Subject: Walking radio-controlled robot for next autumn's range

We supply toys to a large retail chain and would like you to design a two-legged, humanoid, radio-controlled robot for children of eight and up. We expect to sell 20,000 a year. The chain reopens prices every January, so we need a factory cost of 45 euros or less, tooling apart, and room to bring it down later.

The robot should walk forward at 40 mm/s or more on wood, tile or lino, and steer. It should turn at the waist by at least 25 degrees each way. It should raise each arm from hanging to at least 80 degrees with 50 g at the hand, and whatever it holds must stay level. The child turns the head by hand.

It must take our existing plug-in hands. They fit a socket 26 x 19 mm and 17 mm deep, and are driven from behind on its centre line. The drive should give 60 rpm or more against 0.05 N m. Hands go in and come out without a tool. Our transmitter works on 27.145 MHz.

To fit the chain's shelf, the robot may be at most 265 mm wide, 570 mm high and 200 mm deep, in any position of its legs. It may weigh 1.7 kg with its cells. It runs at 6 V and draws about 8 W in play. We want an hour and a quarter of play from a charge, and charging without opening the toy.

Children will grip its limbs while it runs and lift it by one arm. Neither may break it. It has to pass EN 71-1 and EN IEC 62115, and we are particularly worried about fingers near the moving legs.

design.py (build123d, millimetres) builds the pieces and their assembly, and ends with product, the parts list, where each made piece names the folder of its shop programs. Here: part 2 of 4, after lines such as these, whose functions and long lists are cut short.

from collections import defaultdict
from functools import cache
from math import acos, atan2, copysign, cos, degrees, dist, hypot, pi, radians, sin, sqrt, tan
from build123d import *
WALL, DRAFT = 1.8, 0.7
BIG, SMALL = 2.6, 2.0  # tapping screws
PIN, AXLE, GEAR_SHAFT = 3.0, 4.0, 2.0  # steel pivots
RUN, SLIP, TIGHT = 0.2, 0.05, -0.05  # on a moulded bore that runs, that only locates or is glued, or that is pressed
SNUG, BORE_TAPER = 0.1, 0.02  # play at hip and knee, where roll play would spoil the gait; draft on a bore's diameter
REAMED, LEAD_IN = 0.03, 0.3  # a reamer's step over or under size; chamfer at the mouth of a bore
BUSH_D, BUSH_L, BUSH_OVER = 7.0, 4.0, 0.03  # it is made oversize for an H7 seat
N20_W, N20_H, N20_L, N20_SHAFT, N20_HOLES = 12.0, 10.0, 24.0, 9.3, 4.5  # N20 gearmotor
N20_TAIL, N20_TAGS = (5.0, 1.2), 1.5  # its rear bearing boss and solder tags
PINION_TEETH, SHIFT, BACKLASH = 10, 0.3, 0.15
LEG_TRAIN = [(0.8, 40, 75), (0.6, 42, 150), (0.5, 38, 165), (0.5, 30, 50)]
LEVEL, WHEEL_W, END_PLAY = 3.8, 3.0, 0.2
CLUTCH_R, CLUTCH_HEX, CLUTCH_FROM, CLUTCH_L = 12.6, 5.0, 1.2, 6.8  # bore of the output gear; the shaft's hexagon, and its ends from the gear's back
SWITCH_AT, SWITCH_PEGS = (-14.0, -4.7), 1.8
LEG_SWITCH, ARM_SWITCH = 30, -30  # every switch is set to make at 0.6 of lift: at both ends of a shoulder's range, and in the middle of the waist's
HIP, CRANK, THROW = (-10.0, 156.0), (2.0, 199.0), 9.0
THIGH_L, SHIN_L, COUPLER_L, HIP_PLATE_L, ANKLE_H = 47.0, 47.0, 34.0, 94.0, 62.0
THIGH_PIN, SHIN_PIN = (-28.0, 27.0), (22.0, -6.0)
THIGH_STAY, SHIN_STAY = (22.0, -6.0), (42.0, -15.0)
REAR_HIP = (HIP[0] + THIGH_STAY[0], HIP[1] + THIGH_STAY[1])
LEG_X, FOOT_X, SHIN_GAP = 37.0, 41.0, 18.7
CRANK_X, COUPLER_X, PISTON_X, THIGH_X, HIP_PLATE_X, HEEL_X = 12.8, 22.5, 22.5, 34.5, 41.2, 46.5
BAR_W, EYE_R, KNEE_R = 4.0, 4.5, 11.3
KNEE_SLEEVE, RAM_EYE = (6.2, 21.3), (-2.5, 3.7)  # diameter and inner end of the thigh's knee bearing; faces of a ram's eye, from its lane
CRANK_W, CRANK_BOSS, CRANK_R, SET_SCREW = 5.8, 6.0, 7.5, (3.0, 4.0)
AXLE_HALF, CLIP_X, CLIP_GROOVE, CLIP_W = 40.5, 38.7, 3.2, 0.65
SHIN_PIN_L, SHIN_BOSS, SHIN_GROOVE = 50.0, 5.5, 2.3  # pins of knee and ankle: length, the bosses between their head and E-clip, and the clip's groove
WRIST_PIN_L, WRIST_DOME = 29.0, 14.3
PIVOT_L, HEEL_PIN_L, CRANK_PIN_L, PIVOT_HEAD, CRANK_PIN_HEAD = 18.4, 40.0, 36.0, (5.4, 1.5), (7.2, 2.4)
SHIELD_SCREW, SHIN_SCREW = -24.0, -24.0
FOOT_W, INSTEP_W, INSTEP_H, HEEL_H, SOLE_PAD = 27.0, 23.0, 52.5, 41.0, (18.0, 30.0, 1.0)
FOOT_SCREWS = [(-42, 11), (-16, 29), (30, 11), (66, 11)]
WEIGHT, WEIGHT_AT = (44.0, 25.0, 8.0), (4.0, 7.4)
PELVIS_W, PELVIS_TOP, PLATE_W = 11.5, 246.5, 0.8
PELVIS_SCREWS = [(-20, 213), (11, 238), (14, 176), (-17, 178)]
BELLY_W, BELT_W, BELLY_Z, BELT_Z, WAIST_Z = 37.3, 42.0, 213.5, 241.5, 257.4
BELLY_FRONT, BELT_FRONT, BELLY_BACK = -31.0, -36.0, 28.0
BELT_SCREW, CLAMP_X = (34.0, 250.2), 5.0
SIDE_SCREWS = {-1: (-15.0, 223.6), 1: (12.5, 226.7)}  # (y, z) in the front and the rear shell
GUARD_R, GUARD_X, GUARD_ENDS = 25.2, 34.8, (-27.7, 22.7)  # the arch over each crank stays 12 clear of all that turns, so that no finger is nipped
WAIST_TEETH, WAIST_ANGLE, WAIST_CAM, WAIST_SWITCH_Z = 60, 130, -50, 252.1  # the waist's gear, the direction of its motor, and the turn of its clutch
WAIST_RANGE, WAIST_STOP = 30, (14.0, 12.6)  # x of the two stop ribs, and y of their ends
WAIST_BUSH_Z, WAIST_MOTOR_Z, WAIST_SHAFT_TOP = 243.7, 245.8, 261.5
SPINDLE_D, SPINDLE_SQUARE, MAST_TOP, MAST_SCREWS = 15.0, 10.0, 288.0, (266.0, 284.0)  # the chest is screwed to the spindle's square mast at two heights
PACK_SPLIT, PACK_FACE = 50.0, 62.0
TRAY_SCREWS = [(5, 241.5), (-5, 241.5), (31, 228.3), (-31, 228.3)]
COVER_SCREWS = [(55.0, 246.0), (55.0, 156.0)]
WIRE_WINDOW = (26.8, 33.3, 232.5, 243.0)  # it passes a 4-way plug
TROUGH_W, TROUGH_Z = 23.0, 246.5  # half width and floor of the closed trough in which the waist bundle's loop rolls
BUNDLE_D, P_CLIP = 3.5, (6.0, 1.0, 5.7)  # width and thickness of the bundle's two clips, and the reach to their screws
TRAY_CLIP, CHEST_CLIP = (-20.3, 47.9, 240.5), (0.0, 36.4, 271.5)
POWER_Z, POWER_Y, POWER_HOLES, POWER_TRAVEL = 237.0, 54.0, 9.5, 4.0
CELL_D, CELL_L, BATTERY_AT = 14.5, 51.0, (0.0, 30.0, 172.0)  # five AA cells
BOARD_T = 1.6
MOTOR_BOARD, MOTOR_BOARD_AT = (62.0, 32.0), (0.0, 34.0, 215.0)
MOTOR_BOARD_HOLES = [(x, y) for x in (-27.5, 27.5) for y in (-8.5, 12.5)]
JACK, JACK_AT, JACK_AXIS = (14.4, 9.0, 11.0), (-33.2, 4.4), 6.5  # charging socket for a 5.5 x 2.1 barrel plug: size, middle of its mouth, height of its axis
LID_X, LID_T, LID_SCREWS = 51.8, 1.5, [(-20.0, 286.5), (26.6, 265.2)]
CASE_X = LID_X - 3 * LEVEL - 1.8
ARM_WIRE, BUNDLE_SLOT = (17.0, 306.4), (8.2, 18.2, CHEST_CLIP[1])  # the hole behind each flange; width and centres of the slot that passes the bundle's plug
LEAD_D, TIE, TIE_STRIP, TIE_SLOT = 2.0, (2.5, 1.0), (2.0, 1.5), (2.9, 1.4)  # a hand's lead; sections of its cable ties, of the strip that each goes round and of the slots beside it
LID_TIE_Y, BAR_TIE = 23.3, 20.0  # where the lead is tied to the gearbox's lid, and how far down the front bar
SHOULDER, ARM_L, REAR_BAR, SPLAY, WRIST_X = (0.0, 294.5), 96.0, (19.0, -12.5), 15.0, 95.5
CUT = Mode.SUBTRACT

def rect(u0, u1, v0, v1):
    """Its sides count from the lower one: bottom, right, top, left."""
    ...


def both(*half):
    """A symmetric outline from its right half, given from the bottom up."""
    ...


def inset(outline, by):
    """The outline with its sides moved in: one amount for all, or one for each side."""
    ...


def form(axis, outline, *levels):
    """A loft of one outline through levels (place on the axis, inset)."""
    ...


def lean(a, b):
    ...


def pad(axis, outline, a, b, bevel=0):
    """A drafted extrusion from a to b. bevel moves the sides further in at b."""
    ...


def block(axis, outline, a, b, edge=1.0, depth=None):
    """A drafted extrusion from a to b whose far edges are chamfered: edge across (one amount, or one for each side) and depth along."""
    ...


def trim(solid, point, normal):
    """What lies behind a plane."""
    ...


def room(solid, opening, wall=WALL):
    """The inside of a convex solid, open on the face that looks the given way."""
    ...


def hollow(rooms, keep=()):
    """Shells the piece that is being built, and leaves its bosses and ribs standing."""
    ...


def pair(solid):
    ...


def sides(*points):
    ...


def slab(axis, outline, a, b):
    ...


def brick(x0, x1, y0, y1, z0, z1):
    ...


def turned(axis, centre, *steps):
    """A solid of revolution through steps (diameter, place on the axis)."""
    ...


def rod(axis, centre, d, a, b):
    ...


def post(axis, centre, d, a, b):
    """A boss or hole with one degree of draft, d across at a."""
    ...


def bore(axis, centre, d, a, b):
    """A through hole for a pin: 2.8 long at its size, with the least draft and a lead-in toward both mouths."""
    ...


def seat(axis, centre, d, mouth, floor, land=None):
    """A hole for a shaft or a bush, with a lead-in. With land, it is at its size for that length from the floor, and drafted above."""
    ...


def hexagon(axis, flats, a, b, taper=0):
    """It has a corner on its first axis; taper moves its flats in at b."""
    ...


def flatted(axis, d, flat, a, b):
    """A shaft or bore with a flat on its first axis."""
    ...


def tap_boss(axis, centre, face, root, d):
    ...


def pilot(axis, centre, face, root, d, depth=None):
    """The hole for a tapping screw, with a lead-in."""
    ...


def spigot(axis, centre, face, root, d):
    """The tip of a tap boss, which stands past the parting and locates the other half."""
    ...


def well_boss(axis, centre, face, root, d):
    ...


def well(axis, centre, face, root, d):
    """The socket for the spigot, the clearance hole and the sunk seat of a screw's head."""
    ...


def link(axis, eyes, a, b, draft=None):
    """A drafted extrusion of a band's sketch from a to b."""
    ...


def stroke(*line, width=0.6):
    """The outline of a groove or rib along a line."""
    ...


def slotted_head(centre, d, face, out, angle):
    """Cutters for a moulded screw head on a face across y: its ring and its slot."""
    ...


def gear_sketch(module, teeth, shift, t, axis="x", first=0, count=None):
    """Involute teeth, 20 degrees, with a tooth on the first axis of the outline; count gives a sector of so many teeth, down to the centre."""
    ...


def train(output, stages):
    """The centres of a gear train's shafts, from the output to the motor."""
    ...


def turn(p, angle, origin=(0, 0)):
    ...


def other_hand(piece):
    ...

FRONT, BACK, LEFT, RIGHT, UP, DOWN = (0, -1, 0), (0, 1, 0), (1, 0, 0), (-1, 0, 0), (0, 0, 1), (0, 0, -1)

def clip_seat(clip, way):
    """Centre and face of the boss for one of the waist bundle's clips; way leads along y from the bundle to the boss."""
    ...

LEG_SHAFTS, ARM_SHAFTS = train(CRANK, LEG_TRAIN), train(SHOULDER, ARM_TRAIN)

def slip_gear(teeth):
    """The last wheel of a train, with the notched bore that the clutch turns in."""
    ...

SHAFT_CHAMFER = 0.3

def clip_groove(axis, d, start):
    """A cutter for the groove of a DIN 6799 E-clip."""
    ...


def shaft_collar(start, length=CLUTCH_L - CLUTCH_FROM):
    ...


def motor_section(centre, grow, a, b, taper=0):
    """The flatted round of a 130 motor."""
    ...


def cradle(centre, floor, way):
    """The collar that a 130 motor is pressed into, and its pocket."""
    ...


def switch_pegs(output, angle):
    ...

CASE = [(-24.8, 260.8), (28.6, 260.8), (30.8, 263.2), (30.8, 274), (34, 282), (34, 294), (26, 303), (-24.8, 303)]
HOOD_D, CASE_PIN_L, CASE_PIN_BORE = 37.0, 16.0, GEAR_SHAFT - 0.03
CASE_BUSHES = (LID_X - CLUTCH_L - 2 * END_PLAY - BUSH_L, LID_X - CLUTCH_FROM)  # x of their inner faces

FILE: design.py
@cache
def make_shoulder_lid_left():
    floor, pins_end, bush_end = CASE_X + 1.5, CASE_X + CASE_PIN_L + 0.1, CASE_BUSHES[1] + BUSH_L
    strip = ARM_WIRE[1] - TIE_STRIP[0] / 2
    tie_slot = rect(LID_TIE_Y - TIE_SLOT[0] / 2, LID_TIE_Y + TIE_SLOT[0] / 2, strip - TIE_SLOT[1], strip)
    lip = block("x", inset(CASE, 1.5), LID_X + 0.5, LID_X - 1.6, 0.4).cut(pad("x", inset(CASE, 2.7), LID_X - 2, LID_X + 1))
    with BuildPart() as part:
        add([slab("x", CASE, LID_X, LID_X + LID_T), rod("x", SHOULDER, HOOD_D, LID_X, LID_X + LID_T)])
        add(slab("x", inset(tie_slot, [-3, -1.5, -TIE_STRIP[0], -1.5]), LID_X, LID_X + LID_T))  # tab for the tie of the hand's lead
        add(slab("x", tie_slot, LID_X - 1, LID_X + 3), mode=CUT)
        add([lip & pad("x", corner, LID_X + 1, LID_X - 2) for corner in (rect(-26, -16, 258, 270), rect(-26, -18.5, 294, 305), rect(27, 36, 286, 305))])  # they locate the lid in the case
        add([post("x", SHOULDER, BUSH_D + 2.8, LID_X + 1, bush_end + 1), post("x", ARM_SHAFTS[4], 4.3, LID_X + 0.5, LID_X - LEVEL)])
        add([post("x", p, 5, LID_X + 1, pins_end) for p in ARM_SHAFTS[1:-1]] + [tap_boss("x", p, floor, LID_X + 0.5, SMALL) for p in LID_SCREWS])
        add([pilot("x", p, floor, LID_X, SMALL, 10) for p in LID_SCREWS], mode=CUT)
        add([seat("x", p, GEAR_SHAFT + SLIP, mouth, pins_end + 1) for p, mouth in zip(ARM_SHAFTS[1:-1], (LID_X, LID_X, LID_X, LID_X - LEVEL))], mode=CUT)
        add([seat("x", SHOULDER, BUSH_D + TIGHT, LID_X, bush_end), rod("x", SHOULDER, AXLE + 0.6, LID_X, bush_end + 2)], mode=CUT)
    return part.part


def make_shoulder_lid_right():
    return other_hand(make_shoulder_lid_left())


# ---------------------------------------------------------------- pelvis: the gearbox of both legs
def pelvis_outline(wall=0.0):
    eyes = [(*HIP, 11.7), (*REAR_HIP, 5.8), (18, 176, 5), (18, 224, 5), (12, PELVIS_TOP - 5, 5), (-23, PELVIS_TOP - 5, 5), (-23, 181, 5)]
    return [(y, z, r - wall) for y, z, r in eyes]


CRANK_BUSH_X = PLATE_W + CLUTCH_L + 2 * END_PLAY


WAIST_MODULE = LEG_TRAIN[0][0]
WAIST_MOTOR = train((0, 0), [(WAIST_MODULE, WAIST_TEETH, WAIST_ANGLE)])[1]
PELVIS_WIRE = (-23.5, 219.6)  # hole for the crank switch's leads


def arch(grow):
    """The band round a crank's sweep, which runs out along the coupler's way to the belly's front."""
    front = GUARD_ENDS[0] - 1
    return [(*CRANK, GUARD_R + grow), (front, BELLY_Z - 0.35 + 1.1 * grow, 0), (front, CRANK[1] - 10, 0)]


def crank_guard():
    """The roof of the arch, which is the abdomen's floor here, and the two bosses that the abdomen is screwed to."""
    root, draft = PELVIS_W - 0.5, 0.5
    roof = link("x", arch(WALL), root, GUARD_X, draft) & pad("x", rect(*GUARD_ENDS, BELLY_Z + 0.1, PELVIS_TOP), root, GUARD_X + 1)
    bosses = [link("x", [(y, z, 2.7), (y + 0.1 * (CRANK[0] - y), z - 2.8, 1.6)], root, BELLY_W - WALL - lean(0, y) - 0.03, draft) for y, z in SIDE_SCREWS.values()]
    return roof.fuse(*bosses).cut(link("x", arch((GUARD_X + 1 - root) * tan(radians(draft))), GUARD_X + 1, root - 1, draft))


def pelvis_half(wells):
    floor, level_1 = PELVIS_W - WALL, PLATE_W + 2 * LEVEL + END_PLAY
    collar, pocket = cradle(LEG_SHAFTS[-1], level_1 + 1.6, 1)
    pegs = switch_pegs(CRANK, LEG_SWITCH)
    keep = [post("x", p, 4.6, PELVIS_W, level_1) for p in LEG_SHAFTS[1:-1]] + [post("x", CRANK, BUSH_D + 3.2, PELVIS_W, level_1)]
    keep += [motor_section(LEG_SHAFTS[-1], 1.6, level_1, PELVIS_W), link("x", [(*p, 2) for p in pegs], PELVIS_W, level_1 - 0.2)]
    keep += [(well_boss if wells else tap_boss)("x", p, PLATE_W, PELVIS_W, BIG) for p in PELVIS_SCREWS]
    keep += [post("x", HIP, 7.8, PELVIS_W, 3), post("x", REAR_HIP, 10.4, PELVIS_W, 3)]
    keep += [pad("x", rect(-5.4, 5.4, WAIST_BUSH_Z - 0.1, PELVIS_TOP + 1), PELVIS_W, 0)]  # the halves grip the waist's lower bush
    with BuildPart() as part:
        add(link("x", pelvis_outline(), 0, PELVIS_W))
        add([turned("x", HIP, (17.2, 11), (17, 16.5), (15.5, 17.3)), post("x", REAR_HIP, 8, 11, 14.5), post("x", CRANK, BUSH_D + 3.2, 11, CRANK_X - END_PLAY), collar])
        add([crank_guard(), post("x", HIP, 24.1, 0, 5.8) & pad("x", rect(-24, -4, 140, 154.6), 0, 6)])  # and the band round the crotch
        hollow([link("x", pelvis_outline(WALL), -1, floor), post("x", HIP, 13.6, 9, 15.5).cut(post("x", HIP, 8, 16, 8))], keep)
        add([rod("x", p, 1.6, level_1, level_1 - 3) for p in pegs])
        add([pocket, bore("x", HIP, AXLE + SNUG, 3, 17.3), bore("x", REAR_HIP, AXLE + SNUG, 3, 14.5), rod("x", PELVIS_WIRE, 3, 9, 13)], mode=CUT)
        add([pilot("x", p, BELLY_W - WALL - lean(0, p[0]), 0, BIG, 8) for p in SIDE_SCREWS.values()], mode=CUT)
        add([seat("x", p, GEAR_SHAFT + SLIP, level_1, 10.2) for p in LEG_SHAFTS[1:-1]] + [rod("z", (0, 0), BUSH_D, WAIST_BUSH_Z - 1, PELVIS_TOP + 1)], mode=CUT)
        add([seat("x", CRANK, BUSH_D + TIGHT, level_1, CRANK_BUSH_X + BUSH_L), rod("x", CRANK, AXLE + 0.6, level_1, CRANK_X)], mode=CUT)
        if wells:
            add([well("x", p, PLATE_W, PELVIS_W + 0.5, BIG) for p in PELVIS_SCREWS], mode=CUT)
        else:
            add([spigot("x", p, PLATE_W, PELVIS_W, BIG).fuse(rod("x", p, 2 * BIG - 0.2, 0, -PLATE_W - 1)) for p in PELVIS_SCREWS])
            add([pilot("x", p, -PLATE_W - 1, PELVIS_W, BIG, 11) for p in PELVIS_SCREWS], mode=CUT)
            x, y, tail = -WAIST_MOTOR[0], WAIST_MOTOR[1] - N20_H / 2, WAIST_MOTOR_Z - N20_L  # the waist motor stands on the arch, in this corner
            add([pad("x", rect(y - 2.2, y + 0.03, tail + 0.4, PELVIS_TOP - 3.4), PELVIS_W - 0.5, x + N20_W / 2 - 0.5), pad("x", rect(y - 1, y + 5.6, tail + 0.4, tail + 4), PELVIS_W - 0.5, x - N20_W / 2)])
    return part.part


def make_pelvis_left():
    return pelvis_half(True)


def make_pelvis_right():
    return other_hand(pelvis_half(False))


CENTRE_PLATE, CENTRE_PLATE_R = [(20.4, 169.6), (20.6, 224.4), (14.6, WAIST_BUSH_Z - 0.05), (-25.6, WAIST_BUSH_Z - 0.05), (-25.6, 180), (-19, 169.6)], 3.8
CENTRE_PLATE_HOLES = [(p, 2 * BIG) for p in PELVIS_SCREWS]
CENTRE_PLATE_SEATS = [(CRANK, BUSH_D)] + [(p, GEAR_SHAFT - REAMED) for p in LEG_SHAFTS[1:-1]]  # reamed


def make_centre_plate():
    with BuildPart() as part:
        with BuildSketch(Plane.YZ) as plate:
            Polygon(*CENTRE_PLATE, align=None)
            fillet(plate.vertices(), CENTRE_PLATE_R)
            for centre, d in CENTRE_PLATE_HOLES + CENTRE_PLATE_SEATS:
                with Locations(centre):
                    Circle(d / 2, mode=CUT)
        extrude(amount=PLATE_W, both=True)
    return part.part


def make_pelvis_ribs():
    back = [(-28, 209.6), (-28, 180.2), (-21.8, 155)]
    with BuildPart() as part:
        add(slab("x", back + [(y - 1.8, z) for y, z in reversed(back)], -PELVIS_W, PELVIS_W))
        crest = [(-28.5, 209.4), (-28.5, 180.2), (-22.6, 156), (-25.5, 156), (-35, 180.2), (-36, 205.8), (-33.5, 209.4)]
        add([slab("x", crest, -12, 12) & pad("y", rect(x - 1.1, x + 1.1, 150, 212), -22, -37) for x in (-10.4, -5.2, 0, 5.2, 10.4)])
        add(block("y", rect(-PELVIS_W, PELVIS_W, 180.4, 191.2), -28.2, -36.2, 0.5))
        add(pad("y", rect(1.8 - PELVIS_W, PELVIS_W - 1.8, 182.2, 189.4), -27, -34.4), mode=CUT)
    return part.part


# ---------------------------------------------------------------- abdomen and waist
WAIST_GEAR_Z, WAIST_PINION_Z, WAIST_PINION_L = PELVIS_TOP + END_PLAY, WAIST_MOTOR_Z + 0.8, 4.8
BELLY, BELT = rect(-BELLY_W, BELLY_W, BELLY_Z, WAIST_Z), both((BELT_W - 3, BELT_Z - 1), (BELT_W, BELT_Z + 1.5), (BELT_W, WAIST_Z - 2), (BELT_W - 2, WAIST_Z))
GUSSETS = both((BELLY_W - 0.3, 226.5), (39.6, 233.5), (BELT_W - 0.6, BELT_Z + 1.5), (BELT_W - 0.6, BELT_Z + 5))  # under the belt, over the tails of the leg motors
GRILLE, PLATE_PEGS = (-18.5, 18.5, 236.6, 240.4), sides((17.5, 221))


def belly_slides(way):
    """Side cores for the two screws that go into the pelvis."""
    return [(rod("x", SIDE_SCREWS[way], BIG + 0.25, side * (BELLY_W - 3), side * 70), "+X" if side > 0 else "-X") for side in (1, -1)]


def belly_openings(way):
    """The spindle's bore, the opening that the pelvis and its guards fill, the arch in both flanks, and the screws' holes."""
    reach, rise = GUARD_ENDS[way > 0] + way * 0.6, 0.8
    crown, *foot = arch(rise)
    apex = [(y, CRANK[1] + GUARD_R + rise + 0.3, 0) for y in (0, -way)]
    flanks = link("x", [crown, *apex, (-1, CRANK[1] - 40, 0)] if way > 0 else [crown, *foot], -50, 50, 0) & brick(-60, 60, *sorted((-way, reach + way * 1.2)), 200, 240)
    floor = pad("y", rect(-GUARD_X - 0.6, GUARD_X + 0.6, 211, 217), -way, reach)
    return [rod("z", (0, 0), SPINDLE_D + RUN, 254, 259), floor, *pair(flanks & brick(GUARD_X, 50, -40, 40, 200, 240)), *(s for s, _ in belly_slides(way))]


def waist_stop(root):
    """A rib whose end meets the lug of the waist spindle."""
    x, y = WAIST_STOP
    return pad("y", rect(x - 1.1, x + 1.1, WAIST_GEAR_Z + CLUTCH_L - 1, WAIST_Z), root, copysign(y, root))


def pelvis_ribs(root, *outlines):
    """Ribs that end on the pelvis's front or back."""
    pelvis = link("x", pelvis_outline(0.04), -BELLY_W, BELLY_W, 0)
    return [pad("y", outline, root, root / 2).cut(pelvis) for outline in outlines]


def pelvis_clamps(root):
    """The two shells close on the pelvis, and take the torso's pitch over 27 of height"""
    return pelvis_ribs(root, *(rect(x - 0.75, x + 0.75, BELLY_Z + 1, PELVIS_TOP - 4) for x in (CLAMP_X, -CLAMP_X)))


def make_abdomen_front():
    skins = [block("y", BELLY, 0, BELLY_FRONT, [1, 0.8, 0, 0.8]), block("y", BELT, 0, BELT_FRONT, [0.8, 1.6, 0.8, 0.6, 0.8, 1.6, 0.8, 0.4]), pad("y", GUSSETS, 0, -24.5)]
    with BuildPart() as part:
        add(skins + pair(pad("y", rect(34.4, 36.6, 212.2, 215), -28.6, -30.2)))
        add(pair(link("y", [(29.5, 250, 2.6), (37, 250, 2.6)][::-1], BELT_FRONT + 0.2, BELT_FRONT - 0.9, 20)))
        add(pair(rod("x", (BELLY_FRONT + 0.4, 216), 2.2, 24.6, 36)))  # bead along each flank's lower edge
        hollow([room(s, BACK) for s in skins], [tap_boss("y", p, 0, -37, BIG) for p in sides(BELT_SCREW)] + [waist_stop(-37), *pelvis_clamps(BELLY_FRONT)])
        add([spigot("y", p, 0, -37, BIG) for p in sides(BELT_SCREW)])
        add(belly_openings(-1) + [pilot("y", p, 1, -37, BIG, 16) for p in sides(BELT_SCREW)], mode=CUT)
        belt_lines = [stroke((24.6, 240), (24.6, 258)), stroke((20.6, 257.5), (8.6, 252.4), (8.6, 245.8), (18.8, 240.4))]
        add([s for line in belt_lines for s in pair(slab("y", line, BELT_FRONT + 0.5, -38))], mode=CUT)
        flank_lines = [stroke((37, 236), (24.6, 232)), stroke((37, 231), (32, 229.6), (29.4, 218.4), (24.6, 218.2)), stroke((24.6, 217.6), (24.6, 240.4))]
        add([s for line in flank_lines for s in pair(slab("y", line, BELLY_FRONT + 0.4, -32))], mode=CUT)
        add([slab("y", rect(*GRILLE), BELLY_FRONT + 0.7, -32)] + [rod("y", p, 3, -28, -32) for p in PLATE_PEGS], mode=CUT)
    return part.part


def waist_motor_cradle():
    """Ribs on both sides of the waist motor, a lip over its face and a ledge under its tail. With the back wall and the pelvis they hold it over its whole length."""
    (x, y), face, tail = WAIST_MOTOR, WAIST_MOTOR_Z, WAIST_MOTOR_Z - N20_L
    outer, inner = x - N20_W / 2 + 0.04, x + N20_W / 2 - 0.04
    rib = [(outer - 2.3, tail + 1), (outer, tail + 1), (outer, face - 0.02), (outer + 0.8, face - 0.02), (outer + 0.8, face + 1.6), (outer - 2.3, face + 1.6)]
    ledge = pad("y", rect(x - 2.5, x + 2.5, tail - 1.6, tail + 0.02), BELLY_BACK, y + N20_TAIL[0] / 2 + 0.3)
    return [pad("y", rib, BELLY_BACK, y - N20_H / 2 + 0.3), ledge, *pelvis_ribs(BELLY_BACK, rect(inner, inner + WALL, tail + 9, face - 1.4))]


def make_abdomen_rear():
    skins = [block("y", BELLY, 0, BELLY_BACK, [1, 0.8, 0, 0.8]), block("y", BELT, 0, BELLY_BACK, [0.8, 1.6, 0.8, 0.6, 0.8, 1.6, 0.8, 0.4]), pad("y", GUSSETS, 0, 8)]
    (x, y), (along_leaf, across), gutter = WAIST_MOTOR, SWITCH_AT, WAIST_PINION_Z + WAIST_PINION_L + 0.4
    keep = [well_boss("y", p, 0, 29, BIG) for p in sides(BELT_SCREW)] + [post("y", p, 5.4, 28, 19.6) for p in TRAY_SCREWS]
    keep += [waist_stop(28), *pelvis_clamps(BELLY_BACK), *waist_motor_cradle()]
    cradle = pad("y", rect(across - 2, across + 3.7, WAIST_SWITCH_Z - 1.5, WAIST_Z), 28, -along_leaf - 3)  # for the waist's switch
    keep += [cradle.cut(pad("y", rect(across - 4, across + 2.33, 248, WAIST_SWITCH_Z + 1.73), 10, 3.55 - along_leaf), pad("y", rect(across - 4, across + 1.4, 248, WAIST_Z - WALL - 0.3), 10, 28))]
    keep += [pad("y", rect(x - 7, across - 4, gutter, gutter + 1.2), 28, y + 1.9)]  # it keeps the switch's leads off the gears
    with BuildPart() as part:
        add(skins)
        hollow([room(s, FRONT) for s in skins], keep)
        add(belly_openings(1) + [well("y", p, 0, 29, BIG) for p in sides(BELT_SCREW)], mode=CUT)
        add([pilot("y", p, BELLY_BACK, 0, BIG, 7.2) for p in TRAY_SCREWS] + pair(slab("y", rect(*WIRE_WINDOW), 25.5, 29)), mode=CUT)
        add(slab("y", rect(x - N20_W / 2, x + N20_W / 2, WAIST_MOTOR_Z - N20_L - 0.02, WAIST_MOTOR_Z + 0.02), y + 4, y + N20_H / 2), mode=CUT)  # seat of the waist motor
        add(slab("y", rect(x - 3.4, x + 3.4, WAIST_MOTOR_Z, gutter - 0.1), y + 4, y + N20_H / 2 + 0.3), mode=CUT)  # room for its pinion
    return part.part


def make_belly_plate():
    face = BELLY_FRONT - 2.2
    outline = both((12, 209.9), (12, 207.5), (24, 207.5), (24, 235.5))
    with BuildPart() as part:
        add(block("y", outline, BELLY_FRONT, face, 0.5))
        add(pair(pad("y", [(10.3, 214.8), (23.4, 214.8), (23.4, 228.3), (12.6, 228.3), (7.6, 219.2)], face + 0.1, face - 0.8, 0.6)))
        add(pad("y", both((6.7, 219.4), (11.9, 228.6), (10.6, 231)), face + 0.1, face - 1.4, 0.8))
        add([rod("y", p, 3.05, BELLY_FRONT - 0.1, BELLY_FRONT + 1.8) for p in PLATE_PEGS])
        add([slotted_head(p, 4.4, face - 0.8, -1, 65) for p in sides((17.2, 221.6))] + [slotted_head((0, 224.6), 4.4, face - 1.4, -1, 65)], mode=CUT)
        add([*pair(slab("y", stroke((9.8, 214.4), (6, 210.2)), face + 0.4, face - 0.5)), slab("y", stroke((-25, 233.4), (25, 233.4)), face + 0.4, face - 0.5)], mode=CUT)
    return part.part


def make_belly_grille():
    x0, x1, z0, z1 = GRILLE
    with BuildPart() as part:
        add(slab("y", rect(x0 + 0.1, x1 - 0.1, z0 + 0.1, z1 - 0.1), BELLY_FRONT + 0.7, BELLY_FRONT - 0.4))
        add([slab("y", rect(x - 0.6, x + 0.6, z0 + 0.1, z1 - 0.1), BELLY_FRONT, BELLY_FRONT - 1.6) for x in (2.7 * (k - 6.5) for k in range(14))])
    return part.part


def spindle_slides():
    return [(turned("y", (0, z), (BIG + 0.2, 6), (BIG + 0.2, 3), (BIG + 1.1, -45)), "-Y") for z in MAST_SCREWS]


def make_waist_spindle():
    """It runs in the abdomen's top wall, and is pressed on the waist shaft. Its hollow mast stands 30 high in the chest."""
    flange, top, half = WAIST_GEAR_Z + CLUTCH_L, WAIST_Z - WALL - 0.3, SPINDLE_SQUARE / 2
    with BuildPart() as part:
        add(turned("z", (0, 0), (20.6, flange), (20.5, top), (SPINDLE_D + 0.04, top), (SPINDLE_D, WAIST_Z)))
        flank = [turn((u, WAIST_STOP[1] - 0.02), -WAIST_RANGE) for u in (6, 17)]
        add(slab("z", [(0, -7), *((x, -y) for x, y in flank), *flank[::-1], (0, 7)], flange, top - 0.1))  # stop lug
        add(block("z", rect(-half, half, -half, half), WAIST_Z, MAST_TOP, 0.6))
        add([Rot(Z=90 + WAIST_CAM) * hexagon("z", CLUTCH_HEX + TIGHT, flange - 1, WAIST_SHAFT_TOP + 0.2), turned("z", (0, 0), (CLUTCH_HEX + 1, flange), (CLUTCH_HEX - 0.4, flange + 0.5))], mode=CUT)
        add([post("z", (0, 0), 5.4, MAST_TOP + 1, WAIST_SHAFT_TOP + 2)] + [s for s, _ in spindle_slides()], mode=CUT)
    return part.part


WAIST_JOURNAL_D, WAIST_JOURNAL_L = AXLE - 0.06, 4.0
WAIST_HEX_L = WAIST_SHAFT_TOP - WAIST_GEAR_Z - CLUTCH_FROM


def make_waist_shaft():
    """Its round end runs in the pelvis's bush, 11 under the spindle's bearing; its hexagon carries the clutch and the spindle."""
    with BuildPart() as part:
        add(turned("x", (0, 0), (WAIST_JOURNAL_D - 2 * SHAFT_CHAMFER, 0), (WAIST_JOURNAL_D, SHAFT_CHAMFER), (WAIST_JOURNAL_D, WAIST_JOURNAL_L)))
        add(shaft_collar(WAIST_JOURNAL_L, WAIST_HEX_L))
    return part.part


def make_waist_gear():
    with BuildPart() as part:
        add(slip_gear(WAIST_TEETH))
        add(rod("x", (0, 0), WAIST_MODULE * (WAIST_TEETH - 3.1) - 3.6, 1.8, 5).cut(rod("x", (0, 0), 2 * CLUTCH_R + 5, 1, 6)), mode=CUT)
    return part.part


def make_waist_pinion():
    """Its bore is round up to where the motor shaft's flat begins. The flat drives it, so the press is light, as filled nylon wants."""
    d = PIN - 0.03
    with BuildPart() as part:
        extrude(gear_sketch(WAIST_MODULE, PINION_TEETH, SHIFT, 0, "z"), WAIST_PINION_L, dir=UP)
        add([flatted("z", d, 1, -1, WAIST_PINION_L + 1), turned("z", (0, 0), (PIN + 0.6, 0), (d, 0.3), (d, 1.3), (PIN - 1, 1.7))], mode=CUT)
    return part.part


# ---------------------------------------------------------------- back pack
PACK = both((37.6, 147.5), (38.8, 160), (38.8, 191), (35.5, 205), (35.5, 218.5), (39.3, 223.5), (39.3, 251.5), (37, 254))
SHIELD = both((0, 182.6), (15, 187.6), (19.6, 224), (16.6, 227))
COVER_LUG_X = 33.0
TROUGH = rect(-TROUGH_W, TROUGH_W, TROUGH_Z, 256)
TROUGH_WALLS = inset(TROUGH, [-WALL, -WALL, 3, -WALL])


def cover_slides(lugs):
    """Side cores for the cover's four screws: pilots in the tray's lugs, or wells in the cover."""
    steps = [(1.6, COVER_LUG_X - 8), (1.6, 60)] if lugs else [(SMALL + 0.25, COVER_LUG_X - 0.05), (SMALL + 0.25, COVER_LUG_X + 1.8), (4.4, COVER_LUG_X + 1.8), (4.9, 60)]
    return [(turned("x", p, *((d, side * x) for d, x in steps)), "+X" if side > 0 else "-X") for p in COVER_SCREWS for side in (1, -1)]

def jack_slide():
    """The hole for the charger's plug in the tray's right wall"""
    return turned("x", (MOTOR_BOARD_AT[1] + BOARD_T + JACK_AXIS, MOTOR_BOARD_AT[2] - JACK_AT[1]), (7, JACK_AT[0] + 0.5), (8, -60))


def make_back_tray():
    floor = BELLY_BACK + WALL
    holes = [(MOTOR_BOARD_AT[0] + x, MOTOR_BOARD_AT[2] - y) for x, y in MOTOR_BOARD_HOLES]
    bay = rect(-CELL_L / 2 - 0.2, CELL_L / 2 + 0.2, BATTERY_AT[2] - 1.5 * CELL_D - 0.2, BATTERY_AT[2] + 1.5 * CELL_D + 0.2)
    with BuildPart() as part:
        add(block("y", PACK, PACK_SPLIT, BELLY_BACK, 0.6))
        add(pad("y", inset(PACK, WALL), PACK_SPLIT + 1, floor), mode=CUT)
        add(pad("y", inset(bay, -1.7), floor - 0.5, 44).cut(pad("y", inset(bay, -0.2), 45, floor - 1)))  # battery bay
        add([tap_boss("y", p, MOTOR_BOARD_AT[1], floor - 0.5, SMALL) for p in holes] + [tap_boss("y", p, POWER_Y, floor - 0.5, SMALL) for p in sides((POWER_HOLES, POWER_Z))])
        add([s for y, z in COVER_SCREWS for s in pair(block("y", rect(COVER_LUG_X - 4.7, COVER_LUG_X + 0.2, z - 2.6, z + 2.6), floor - 0.5, y + 3, 0.6))])
        add([pad("y", TROUGH_WALLS, floor - 0.5, PACK_SPLIT), tap_boss("y", *clip_seat(TRAY_CLIP, -1), floor - 0.5, BIG)])
        add([pilot("y", p, MOTOR_BOARD_AT[1], 0, SMALL, 5) for p in holes] + [pilot("y", p, POWER_Y, 0, SMALL, 12) for p in sides((POWER_HOLES, POWER_Z))], mode=CUT)
        add([rod("y", p, BIG + 0.25, 27, 31) for p in TRAY_SCREWS] + pair(slab("y", rect(*WIRE_WINDOW), 27, 31)) + [s for s, _ in cover_slides(True)] + [jack_slide()], mode=CUT)
        add([pad("y", TROUGH, PACK_SPLIT + 1, floor + 0.4), pilot("y", *clip_seat(TRAY_CLIP, -1), 0, BIG)], mode=CUT)
        x, y, _ = TRAY_CLIP  # the trough's only way into the pack is this notch, which the bundle fills
        add(link("z", [(x, y, BUNDLE_D / 2 + 0.1), (x, PACK_SPLIT + 2, BUNDLE_D / 2 + 0.2)], TROUGH_Z - WALL - 0.5, TROUGH_Z + 1, 0), mode=CUT)
    return part.part


def make_back_cover():
    face = PACK_FACE
    shoulder = block("y", [(21.5, 218.8), (35.2, 218.8), (39, 223.8), (39, 251.3), (36.8, 253.6), (21.5, 253.6)], PACK_SPLIT, face + 3, [3.8, 1.2, 0.3, 5.2, 8.8, 0.6], 5)
    hip = block("y", [(22, 145.2), (36.5, 145.2), (38.4, 160), (38.4, 191), (35.2, 205.2), (22, 205.2)], PACK_SPLIT, face + 7, [13.5, 0.8, 0.8, 0.8, 14, 0.8], 7.5)
    with BuildPart() as part:
        add([block("y", PACK, PACK_SPLIT, face, [0.6, 0.6, 0.6, 0.6, 0.6, 0.6, 4, 7, 4, 0.6, 0.6, 0.6, 0.6, 0.6, 0.6, 0.6], 6), *pair(shoulder), *pair(hip)])
        add(pair(pad("y", [(21.6, 227.6), (31, 230), (31, 238.2), (21.6, 241.2), (18.1, 237.2), (18.1, 231.5)], face - 0.5, face + 4.2, 0.9)))
        add(pair(pad("y", [(33.6, 171), (37.2, 171), (37.2, 190.6), (28.6, 190.6)], face + 6.5, face + 8, 0.6)))
        add(pair(pad("y", rect(23.2, 37.1, 159.2, 162), face + 6.5, face + 7.8, 0.5)))
        add(block("y", both((10.6, 145.6), (12.4, 148), (9.2, 158.8)), PACK_SPLIT, face + 1.6, 1.1))
        add([link("x", [(face - 4.2, 250, 3.3), (face - 8, 250.1, 3.3)], a, b, 0) for a, b in ((-21.6, -14.8), (-14.3, 14.3), (14.8, 21.6))])  # hinge barrel
        inside = form("y", inset(PACK, WALL), (PACK_SPLIT - 1, 0), (face - 6.8, 0.1), (face - WALL, [0.5, 0.5, 0.5, 0.5, 0.5, 0.5, 3.6, 6, 3.6, 0.5, 0.5, 0.5, 0.5, 0.5, 0.5, 0.5]))
        pads = [s for y, z in COVER_SCREWS for s in pair(pad("y", rect(COVER_LUG_X - 0.05, 40, z - 4.2, z + 4.2), face + 7, PACK_SPLIT))]
        ribs = [pad("y", rect(x - 0.8, x + 0.8, 160, 190), face, BATTERY_AT[1] + CELL_D * (1 + sin(radians(60))) + 0.2) for x in (-14, 14)]
        trough = pad("y", TROUGH_WALLS, face + 3, PACK_SPLIT).cut(pad("y", TROUGH, PACK_SPLIT - 1, face + 4))
        hollow([inside, *pair(room(shoulder, FRONT)), *pair(room(hip, FRONT))], [*pads, *ribs, trough])
        add(link("y", [(11, POWER_Z, 6.3), (-11, POWER_Z, 6.3)], face - 3, face + 1, 0), mode=CUT)
        add([s for s, _ in cover_slides(False)] + [slab("y", inset(SHIELD, -0.2), face - 0.6, face + 1)], mode=CUT)
        add(pair(slab("y", rect(21.6, 26.4, 207, 216), face - 0.6, face + 1)), mode=CUT)
        add(pair(link("y", [(25.8, 201.4, 1.5), (31, 201.4, 1.5)], face + 0.1, face + 8, 0).cut(Pos(0, -0.5, 0) * hip)), mode=CUT)
        add(pair(slab("y", [(21, 167.5), (26.5, 172.5), (26.5, 185), (21, 189)], face + 6.2, face + 8)), mode=CUT)
        add([slab("y", rect(-0.5, 0.5, 169.4, 183), face - 0.4, face + 1), *pair(slab("y", stroke((0, 169.6), (9, 162.4), (21.6, 162)), face - 0.4, face + 1))], mode=CUT)
        for side in (1, -1):
            heads = [((24.4, 234.8), 7.4, face + 4.2), ((14.8, 167.8), 7.6, face), ((28.2, 165.6), 6.6, face + 7)]
            add([slotted_head((side * x, z), d, y, 1, 90 - side * 42) for (x, z), d, y in heads], mode=CUT)
    return part.part


def make_back_shield():
    back, face = PACK_FACE - 0.6, PACK_FACE + 2.6
    with BuildPart() as part:
        add(block("y", SHIELD, back, face, 2.6, 2.4))
        add([pad("y", both((0, 189.2), (9.8, 192.4), (10.4, 200.2)), face - 0.1, face + 0.6, 0.5), *pair(slab("y", stroke((10, 216), (14, 220.4), width=2.2), face - 0.1, face + 0.5))])
        add(pad("y", inset(SHIELD, 2.4), back - 1, face - 1.6, 1.6), mode=CUT)
    return part.part


def make_power_knob():
    with BuildPart() as part:
        add(link("y", [(12.5, 0, 7.2), (-12.5, 0, 7.2)], -1.4, 0, 0))
        add(link("y", [(0, 1.2, 4.8), (0, -1.2, 4.8)], 0, 3.4, 12))
        add(link("y", [(8.5, 0, 5.4), (-8.5, 0, 5.4)], 0, 1.2, 40))
        add(slab("y", rect(-1.48, 1.48, -1.48, 1.48), -2, 1.4), mode=CUT)
    return part.part


# ---------------------------------------------------------------- legs: each link hangs from its upper pivot, in its lane
def beam(eyes, x, half=BAR_W):
    """A link that is drafted both ways from its parting at x."""
    return [link("x", eyes, x, x + half), link("x", eyes, x, x - half)]


def pockets(eyes, x, half=BAR_W):
    """Coring on both sides of a link, down to a web of 2."""
    return [link("x", eyes, x + way * (half + 0.5), x + way) for way in (1, -1)]


def crank_casting():
    """The shaft's and the pin's holes are cored small, to be drilled and reamed."""
    with BuildPart() as part:
        add(link("x", [(0, 0, CRANK_R), (THROW, 0, 4.2)], 0, 2.4, 2))
        add(link("x", [(0, 0, 4.3), (3.2 - CRANK_R, 0, 2.9)], 2, CRANK_W, 2))
        add(turned("x", (THROW, 0), (8, 2), (7.7, CRANK_BOSS)))
        add([turned("x", p, (AXLE - 0.5, -1), (AXLE - 1.1, CRANK_W + 1)) for p in ((0, 0), (THROW, 0))], mode=CUT)
    return part.part


def make_crank():
    """A set screw opposite the pin bears on the shaft's flat."""
    with BuildPart() as part:
        add(crank_casting())
        add([seat("x", (0, 0), AXLE + REAMED, 0, CRANK_W + 1), seat("x", (THROW, 0), AXLE - REAMED, CRANK_BOSS, -1), rod("y", (CRANK_W / 2, 0), SET_SCREW[0], 0, -8)], mode=CUT)
    return part.part


def make_coupler():
    with BuildPart() as part:
        add(beam([(0, 0, 4.2), (0, -COUPLER_L, 3.8)], 0, 3.5))
        add(pockets([(0, -6.4, 2.2), (0, 5.6 - COUPLER_L, 2)], 0, 3.5), mode=CUT)
        add([bore("x", (0, 0), AXLE + RUN, -3.5, 3.5), bore("x", (0, -COUPLER_L), PIN + RUN, -3.5, 3.5)], mode=CUT)
    return part.part


THIGH_FRONT, ACCENT_Y, ACCENT_Z = -11.0, -33.0, 21.5


def thigh_slide(side=1):
    return turned("y", (side * THIGH_X, SHIELD_SCREW), (BIG + 0.25, THIGH_FRONT - 1), (BIG + 0.25, THIGH_FRONT + 2), (5.3, THIGH_FRONT + 2), (5.9, 30))


@cache
def make_thigh_left():
    knee = (0, -THIGH_L)
    eyes = [(*knee, 5.5), (0, 0, 6.5), (-9, 21, -9), (-27, 33, 3), (-31, 34, 2), (-31, 7, 2), (-15, -8, -4), (THIGH_FRONT + 3, -38, 3)]
    with BuildPart() as part:
        add(beam(eyes, THIGH_X))
        add([turned("x", (0, 0), (12.6, THIGH_X - 3), (12.4, 28.4), (8.6, 28.4), (8.2, 17.5)), post("x", THIGH_PIN, 7, THIGH_X - 3, COUPLER_X + 3.7)])
        add(turned("x", knee, (KNEE_SLEEVE[0] + 0.06, THIGH_X - 3), (KNEE_SLEEVE[0] - 0.14, KNEE_SLEEVE[1] + 0.4), (KNEE_SLEEVE[0] - 0.8, KNEE_SLEEVE[1])))  # the knee link turns on it
        for way in (1, -1):
            keep = [post("x", p, d, THIGH_X, THIGH_X + way * 15) for p, d in (((0, 0), 9.5), (THIGH_PIN, 7.5), (knee, 7.7))] + [brick(20, 45, -12, 8, SHIELD_SCREW - 3.9, SHIELD_SCREW + 3.9)]
            hollow([link("x", [(y, z, r - 2) for y, z, r in eyes], THIGH_X + way * 1.1, THIGH_X + way * 14, 0) & brick(THIGH_X - BAR_W - 0.2, 45, -40, 20, -60, 40)], keep + [rod("x", (0, 0), 13, 20, THIGH_X)])
        add(pad("x", [(-32.8, 6.4), (-30.4, 5.2), (-30.4, 9), (-32.8, 9.6)], THIGH_X + 0.5, 40.4))  # step under the accent
        add([bore("x", (0, 0), AXLE + SNUG, 17.5, THIGH_X + BAR_W), bore("x", knee, PIN + SNUG, KNEE_SLEEVE[1], THIGH_X + BAR_W)], mode=CUT)
        add([bore("x", THIGH_PIN, PIN + TIGHT, COUPLER_X + 3.7, THIGH_X + BAR_W), thigh_slide()], mode=CUT)
    return part.part


def make_thigh_right():
    return other_hand(make_thigh_left())


def make_hip_accent():
    with BuildPart() as part:
        add(block("y", rect(-3.3, 3.3, -9.5, 9.5), 0, -1.8, 0.6))
        add(pad("y", rect(-1.9, 1.9, -5, 5), 0.5, -0.4), mode=CUT)  # room for the thigh's gate mark
    return part.part


@cache
def make_hip_plate_left():
    x, end = HIP_PLATE_X, (0, -HIP_PLATE_L)
    armour = block("x", both((5, -54), (10, -44), (10, -13), (5.5, -7)), x, x + 10, [0.8, 0.8, 3.2, 3.2, 3.2, 0.8, 0.8, 2.5], 3)
    bar = block("x", both((3.8, 4 - HIP_PLATE_L), (4.8, -30)), x, x + 8.3, 0.5)
    with BuildPart() as part:
        add([armour, bar, link("x", [(0, 0, 5.4), (0, -14, 6)], x, x + 7.6), post("x", end, 2 * EYE_R, x, x + 8.5)])
        add([post("x", (0, 0), 7.4, x + 1, COUPLER_X + 3.8), post("x", end, 7, x + 8, LEG_X + SHIN_GAP - 0.2)])
        add([pad("x", rect(3.4, 5.6, z - 1.1, z + 1.1), x, x + 7.4) for z in (-66, -70, -74, -82)])  # ribs on its back
        hollow([room(armour, RIGHT), room(bar, RIGHT, 1.6)], [post("x", end, 2 * EYE_R - 0.4, x + 9, x - 2)])
        add(link("x", [(0, -6.4, 2.4), (0, -14, 3.6)], x - 1, x + 5.6), mode=CUT)
        add([bore("x", (0, 0), AXLE + RUN, COUPLER_X + 3.8, x + 7.6), bore("x", end, PIN + RUN, x, LEG_X + SHIN_GAP - 0.2)], mode=CUT)
    return part.part


def make_hip_plate_right():
    return other_hand(make_hip_plate_left())


def piston_bar(hub_bore):
    """The inner stay, shaped as a ram. Its long hub is at the origin; its eye is short and chamfered on the side that the shin passes."""
    eye, (inner, outer) = (0, -THIGH_L), RAM_EYE
    with BuildPart() as part:
        add([post("x", (0, 0), 8.4, 0, way * 7.8) for way in (1, -1)] + [post("x", eye, 8, 0, outer), turned("x", eye, (8, 0), (7.9, inner + 1), (5.9, inner))])
        add(turned("z", (0, 0), (6.4, -3), (6.4, -24), (5.6, -24.6), (4.8, -24.6), (4.8, 3 - THIGH_L)))
        add([link("x", [(0, -6.5, 1.2), (0, -21, 1.2)], way * 4, way * 1.2) for way in (1, -1)], mode=CUT)
        add([bore("x", (0, 0), hub_bore, -7.8, 7.8), bore("x", eye, PIN + TIGHT, inner, outer)], mode=CUT)
    return part.part


def make_thigh_ram():
    return piston_bar(AXLE + RUN)


def make_shin_ram():
    return piston_bar(PIN + RUN)


def make_thigh_stay():
    with BuildPart() as part:
        add(beam([(0, 0, EYE_R), (0, -THIGH_L, 4)], 0))
        add([pad("x", rect(3, 5.6, z - 1.2, z + 1.2), 0, way * 3.6) for z in (-16, -30) for way in (1, -1)])
        add(pockets([(0, -6.8, 2.5), (0, 6 - THIGH_L, 2.2)], 0), mode=CUT)
        add([bore("x", (0, 0), AXLE + RUN, -BAR_W, BAR_W), bore("x", (0, -THIGH_L), PIN + TIGHT, -BAR_W, BAR_W)], mode=CUT)
    return part.part


def make_knee_link():
    with BuildPart() as part:
        add(beam([(0, 0, 5.4), (*SHIN_STAY, EYE_R), (*THIGH_STAY, 5)], 0, 1.85))
        add([bore("x", p, d + RUN, -1.85, 1.85) for p, d in (((0, 0), KNEE_SLEEVE[0]), (THIGH_STAY, PIN), (SHIN_STAY, PIN))], mode=CUT)
    return part.part


SHIN_BAR_W, SHIN_BAR_X = 2.05, LEG_X + 5.2


def shin_bar_slide(side=1):
    return rod("y", (side * LEG_X, SHIN_SCREW), BIG + 0.25, -3.5, 25)


@cache
def make_shin_bar_left():
    x, ankle, hub = LEG_X, (0, -SHIN_L), THIGH_X + BAR_W + 0.3
    with BuildPart() as part:
        add(beam([(0, 0, 3.4), (*ankle, 3.2)], SHIN_BAR_X, 2))
        add([post("x", (0, 0), 8, SHIN_BAR_X, end) for end in (hub, x + 15.9)] + [post("x", ankle, 8.2, SHIN_BAR_X, end) for end in (x - 12, x + 12)])
        add(pad("x", rect(-SHIN_BAR_W, SHIN_BAR_W, SHIN_SCREW - 3.4, SHIN_SCREW + 3.4), SHIN_BAR_X, x - 4))
        add([bore("x", (0, 0), PIN + TIGHT, hub, LEG_X + 15.9), bore("x", ankle, PIN + TIGHT, x - 12, x + 12), shin_bar_slide()], mode=CUT)
    return part.part


def make_shin_bar_right():
    return other_hand(make_shin_bar_left())


def stay_slides(side=1):
    out = "+X" if side > 0 else "-X"
    return [(rod("x", p, PIN + fit, side * 28, side * 75), out) for p, fit in (((0, 0), TIGHT), ((0, -SHIN_L), RUN))]


@cache
def make_shin_stay_left():
    x0, x1, low = THIGH_X - BAR_W, HEEL_X + 5.2, -SHIN_L
    outline = [(x0, low - 6), (36.7, low - 6), (36.7, low + 6), (41.3, low + 6), (41.3, low - 6), (x1, low - 6), (x1, low + 6), (50, -18), (THIGH_X + BAR_W, -18), (THIGH_X + BAR_W, 6), (x0, 6)]
    with BuildPart() as part:
        add([pad("y", outline, 0, way * 6) for way in (1, -1)])
        add(link("x", [(0, 0, 4), (0, low, 4.2), (1, -22, 4.4)], 25, 55, 0), mode=Mode.INTERSECT)
        add([pad("y", rect(x0 + 1.8, 48.2, low + 8, -20), -6, 2.2), pad("y", rect(x0 + 1.8, THIGH_X + BAR_W - 1.8, -21, -4.5), -6, 2.2)], mode=CUT)
        add([pad("y", rect(a, b, low + 3.6, low + 12), -6, 2.1) for a, b in ((x0 + 1.9, 34.9), (43.1, 48.9))], mode=CUT)
        lines = [stroke((41.6, -19), (41.6, low + 6)), stroke((41.6, -26), (33.5, -25), (33.5, -29), (41.6, -30)), stroke((41.6, -33), (x0, -32.5))]
        add([slab("y", line, 4.2, 7) for line in lines] + [s for s, _ in stay_slides()], mode=CUT)
    return part.part


def make_shin_stay_right():
    return other_hand(make_shin_stay_left())


SIDE_FRONT, SIDE_BOSS = -15.0, 6.3


@cache
def make_shin_side_left():
    """It stands on x = 0 and faces +x: outside on the left leg, inside on the right."""
    ankle, shoulder = (0, -SHIN_L), FRONT_LUGS[2] + RUN - SHIN_GAP
    skins = [block("x", [(-11.6, -9), (-12, -42), (-5, -53), (5, -53), (17, -45), (26.6, -24), (26.6, -2.5), (10, -0.5)], 0, 5.4, 0.8),
             block("x", [(7, -50), (16, -48.5), (27.6, -32), (25.5, -24), (5, -23)], 0, 11, [3, 1.2, 1, 4.5, 1.5], 4.5),
             block("x", [(-10.8, -29), (3, -34), (11, -16), (-10.6, -17)], 0, 9, [2.5, 1.5, 3.5, 1.5], 3),
             block("x", [(SIDE_FRONT, -46), (-10, -51.5), (-4.8, -51), (-4, -28), (-12.6, -31.5), (SIDE_FRONT, -38)], 0, 7.6, 0.7)]
    with BuildPart() as part:
        add(skins + [turned("x", (0, 0), (2 * KNEE_R, 0), (2 * KNEE_R - 0.1, 2.9), (2 * KNEE_R - 1.4, 2.9), (2 * KNEE_R - 1.4, 3.5))])
        add(rod("x", (0, 0), 2 * KNEE_R + 0.6, 3.5, 8), mode=CUT)
        add([post("x", p, 7.05, 3.4, top) for p, top in (((0, 0), SHIN_BOSS), (ankle, SHIN_BOSS), (SHIN_PIN, SIDE_BOSS))])
        keep = [post("x", p, 7.2, 12, -1) for p in ((0, 0), ankle, SHIN_PIN)] + [rod("x", (0, 0), 2 * KNEE_R + 4, 1.7, 12)]
        hollow([room(s, RIGHT) for s in skins], keep)
        add(post("x", ankle, 6.6, 0, shoulder))  # it stops the ankle's press at the clevis
        add([bore("x", p, PIN + TIGHT, a, b) for p, a, b in (((0, 0), 0, SHIN_BOSS), (ankle, shoulder, SHIN_BOSS), (SHIN_PIN, 0, SIDE_BOSS))], mode=CUT)
    return part.part


def make_shin_side_right():
    return other_hand(make_shin_side_left())


def make_knee_cap():
    with BuildPart() as part:
        add(turned("x", (0, 0), (2 * KNEE_R, 0), (2 * KNEE_R, 2.2), (2 * KNEE_R - 0.9, 2.2), (2 * KNEE_R - 1.4, 4.1), (2 * KNEE_R - 4.4, 5.1)))
        add([turned("x", (0, 0), (7.15, -1), (7.15, 0), (7.05, 3.8)), rod("x", (0, 0), 2 * KNEE_R - 4.4, -1, 3).cut(rod("x", (0, 0), 10, -2, 4))], mode=CUT)
    return part.part


def make_shin_accent():
    with BuildPart() as part:
        add(block("y", both((3.1, -3.6), (3.7, 3.6)), 0, -1.6, 0.5))
    return part.part


def make_knee_shield():
    """From the knee's axis."""
    back, face = -18.0, -20.0
    outline = both((17.2, -3.6), (17.2, 4.5), (14, 5.5), (14, 37), (10.2, 41.2))
    wing = [(3, 17.4), (12.4, 11.8), (15.6, 17.5), (15.6, 28.4), (13, 29.6), (3, 26.8)]
    with BuildPart() as part:
        add(block("y", outline, back + 1, face, [0.3, 0.3, 0.6, 1.4, 1.4, 1.4, 0.6, 0.3, 0.3, 0.8], 1.4))
        add(pad("y", both((6.2, 1), (12.4, 10), (12.4, 13), (3, 19), (3, 27.5), (11.6, 30.5), (11.6, 36), (9.4, 39)), face + 0.1, face - 0.6, 0.4))
        add(pair(block("y", wing, back + 1, face - 2, 1, 2)))
        add(pad("y", inset(outline, 2), back + 2, back), mode=CUT)
        cheek = link("x", [(back + 0.5, -4.4, 0), (1, 0, 4), (back + 0.5, 4.4, 0)], 15, 19, 0) & pad("y", rect(16.05, 18.5, -6, 6), back - 1, 7)
        add(pair(cheek.solid()) + pair(slab("y", rect(16, 18.6, -4.45, 4.45), back + 1, face + 0.6)))
        add(link("y", [(LEG_X - THIGH_X, THIGH_L + SHIELD_SCREW, 2.6), (THIGH_X - LEG_X, THIGH_L + SHIELD_SCREW, 2.6)], back - 0.5, THIGH_FRONT))
        add([pilot("y", p, THIGH_FRONT, back, BIG, 7.4) for p in sides((LEG_X - THIGH_X, THIGH_L + SHIELD_SCREW))], mode=CUT)
        add(link("x", [(0, 0, 1.7), (8, 0, 1.85)], -20, 20, 0), mode=CUT)  # forks over the knee pin
        add([slotted_head(p, 4.8, face - 0.6, -1, 0) for p in ((0, 13.6), (4.7, 6.4), (-4.7, 6.4))], mode=CUT)
        add(slab("y", both((3, 35), (5.2, 42)), face + 0.5, face - 2), mode=CUT)
        add([s for line in (((7, 21.6), (12, 26.8)), ((8, 15.8), (12.2, 20.2))) for s in pair(slab("y", stroke(*line, width=1.3), face - 1.4, face - 3))], mode=CUT)
    return part.part


def make_shin_plate():
    back, face = -15.4, -20.0
    skin = block("y", both((5, -38.6), (17.4, -27.6), (20.8, -19), (17.4, -9.8)), back, face, [0.8, 0.8, 1.4, 2.6, 1.4, 0.8, 0.8, 0.6], 2)
    with BuildPart() as part:
        add(skin)
        add(pair(pad("y", [(8.2, -25), (17.6, -24.4), (18.8, -19.4), (16, -16.2), (8, -18.2)], face + 0.5, face - 1.8, 1.3)))
        add([pad("y", both((6, -37.6), (3.6, -27.6)), face + 0.5, face - 1.8, [1.6, 1.4, 1.6, 0.4]), pad("y", both((2.2, -20), (4.2, -17.6), (5.8, -10)), face + 2.6, face - 1.4, 0.8)])
        hollow([room(skin, BACK)])
        add(tap_boss("y", (0, SHIN_SCREW), 0.05 - SHIN_BAR_W, face + 1, BIG))
        add([pilot("y", (0, SHIN_SCREW), 0.05 - SHIN_BAR_W, face, BIG, 15), slab("y", both((1.4, -15.8), (2, -13.8)), face - 0.9, face - 2)], mode=CUT)
    return part.part


def headed_pin(d, length, head):
    with BuildPart() as part:
        add(turned("z", (0, 0), *pin_profile(d, length, head)))
    return part.part


def pin_profile(d, length, head):
    return [(d - 0.6, -length), (d, 0.5 - length), (d, 0), (head[0] - 0.4, 0), (head[0], 0.2), (head[0], 0.45 * head[1]), (0.8 * head[0], 0.8 * head[1]), (0.45 * head[0], head[1])]


def make_pivot_pin():
    return headed_pin(PIN, PIVOT_L, PIVOT_HEAD)


def make_heel_pin():
    """It is fast in the rear clevis, knurled under its head only; the stay and the ram turn on its plain shank."""
    return headed_pin(PIN, HEEL_PIN_L, PIVOT_HEAD)


def make_crank_pin():
    return headed_pin(AXLE, CRANK_PIN_L, CRANK_PIN_HEAD)


SHIN_CLIP = 2 * (SHIN_GAP + SHIN_BOSS) + 0.05  # from under the pin's head to its groove


def make_shin_pin():
    """Knurled under its head only, so that its plain shank alone passes the other bores. Head and E-clip hold the shin together."""
    with BuildPart() as part:
        add(headed_pin(PIN, SHIN_PIN_L, PIVOT_HEAD))
        add(clip_groove("z", SHIN_GROOVE, -SHIN_CLIP - CLIP_W), mode=CUT)
    return part.part


def make_wrist_pin():
    """Knurled under its head only."""
    return headed_pin(PIN, WRIST_PIN_L, PIVOT_HEAD)


def make_hip_axle():
    with BuildPart() as part:
        add(rod("x", (0, 0), AXLE, -AXLE_HALF, AXLE_HALF))
        chamfer(part.edges().filter_by(GeomType.CIRCLE), SHAFT_CHAMFER)
        add(pair(clip_groove("x", CLIP_GROOVE, CLIP_X)), mode=CUT)
    return part.part


# ---------------------------------------------------------------- feet
FOOT = [(-54, 1), (85, 1), (85, 5.5), (86, 7), (86, 13.5), (77, 19.5), (75.2, 21.9), (74.3, 22), (74.3, 23.1), (72.4, 25.6), (70.2, 26.4), (66.5, 30.3), (66.5, 32.7), (60, 38.5), (-31, 38.5), (-46.5, 24.5), (-47, 21.5), (-54, 10.5)]
FOOT_ROOM = [(-52, 3), (83, 3), (83, 12.7), (75.3, 17.9), (59, 36.5), (-30.2, 36.5), (-44.8, 23.2), (-52, 10)]
INSTEP = [(-23, 30), (56, 30), (56, HEEL_H), (24, HEEL_H), (10.5, INSTEP_H), (-10.5, INSTEP_H), (-23, 41.5)]
CLEVISES = {"front": (0.0, INSTEP_H, 20.9), "rear": (SHIN_STAY[0], HEEL_H, 15.4)}  # y, top and half width of each block


def foot_half(wells):
    toe = lambda solid, wall: trim(solid, (FOOT_W - wall, -45.5, 0), (1, -0.52, 0))
    sole = rect(WEIGHT_AT[0] - WEIGHT[1] / 2 - 0.1, WEIGHT_AT[0] + WEIGHT[1] / 2 + 0.1, 2, WEIGHT_AT[1] + WEIGHT[2] / 2 + 0.1)
    keep = [(well_boss if wells else tap_boss)("x", p, 0, FOOT_W, BIG) for p in FOOT_SCREWS]
    keep += [pad("x", inset(sole, -1.9), FOOT_W, 8).cut(pad("x", inset(sole, -0.2), 7, WEIGHT[0] / 2 + 0.1))]  # pocket of the weight
    for y, top, _ in CLEVISES.values():  # ledges under the clevis blocks
        keep += [pad("x", rect(y + a, y + b, top - 6.3, top - 4.25), INSTEP_W - 1 if top > 50 else FOOT_W, 0) for a, b in ((-8, -4.5), (4.5, 8))]
    with BuildPart() as part:
        add([toe(block("x", FOOT, 0, FOOT_W, 0.5), 0), block("x", INSTEP, 0, INSTEP_W, 0.8)])
        plate = pad("x", [(-30.2, 38.2), (-31.2, 40), (-51.4, 20.2), (-50.4, 17), (-48, 17.4)], 0, 15.5)
        add(trim(plate, (15, -31, 0), (1, -0.46, 0)))  # toe plate
        add(form("x", [(-22, 37.5), (-26.2, 37.5), (-26.2, 38.9), (-23.5, 38.9), (-23.5, 41.9), (-11.2, 52.6), (-10.5, 51.5)], (0, 0.06), (3.6, 0)))  # between the rams the draft runs the other way
        add(pad("x", [(-22, 37.3), (-26.6, 37.3), (-26.6, 44.2), (-21.4, 48.6), (-19.8, 46.8), (-11.8, 53.4), (-10.2, 51.5)], 3.3, 7))  # instep ram
        add([block("x", rect(36, 50, 36.8, 40.7), INSTEP_W - 1.5, FOOT_W - 1.5, 0.8), pad("x", [(4, 37), (30, 37), (30, 39.8), (10, 42)], INSTEP_W - 1.5, FOOT_W - 1.8, 0.5)])
        hollow([toe(pad("x", FOOT_ROOM, -1, FOOT_W - 2), 2.3), pad("x", inset(INSTEP, 2), -1, INSTEP_W - WALL)], keep)
        add([pad("x", rect(y - 5.35, y + 5.35, top - 3, top + 1), -1, half + 0.1) for y, top, half in CLEVISES.values()], mode=CUT)
        add(slab("y", rect(14.5, 25, 3.4, 5.8), -55, -53.3), mode=CUT)  # toe slot
        if wells:
            add([well("x", p, 0, FOOT_W + 0.5, BIG) for p in FOOT_SCREWS], mode=CUT)
        else:
            add([spigot("x", p, 0, FOOT_W, BIG) for p in FOOT_SCREWS])
            add([pilot("x", p, -1, FOOT_W, BIG, 16) for p in FOOT_SCREWS], mode=CUT)
    return part.part


def make_foot_left_half():
    return foot_half(True)


def make_foot_right_half():
    return other_hand(foot_half(False))


FRONT_LUGS = (LEG_X - FOOT_X, 12.3, 16.7, ANKLE_H - INSTEP_H, RUN)  # centre, inner and outer face, height and fit of the pin
REAR_LUGS = (HEEL_X - FOOT_X, 5.4, 9.5, ANKLE_H + SHIN_STAY[1] - HEEL_H, TIGHT)


def clevis_slide(lugs):
    return rod("x", (0, lugs[3]), PIN + lugs[4], lugs[0] - lugs[2] - 0.5, 45)
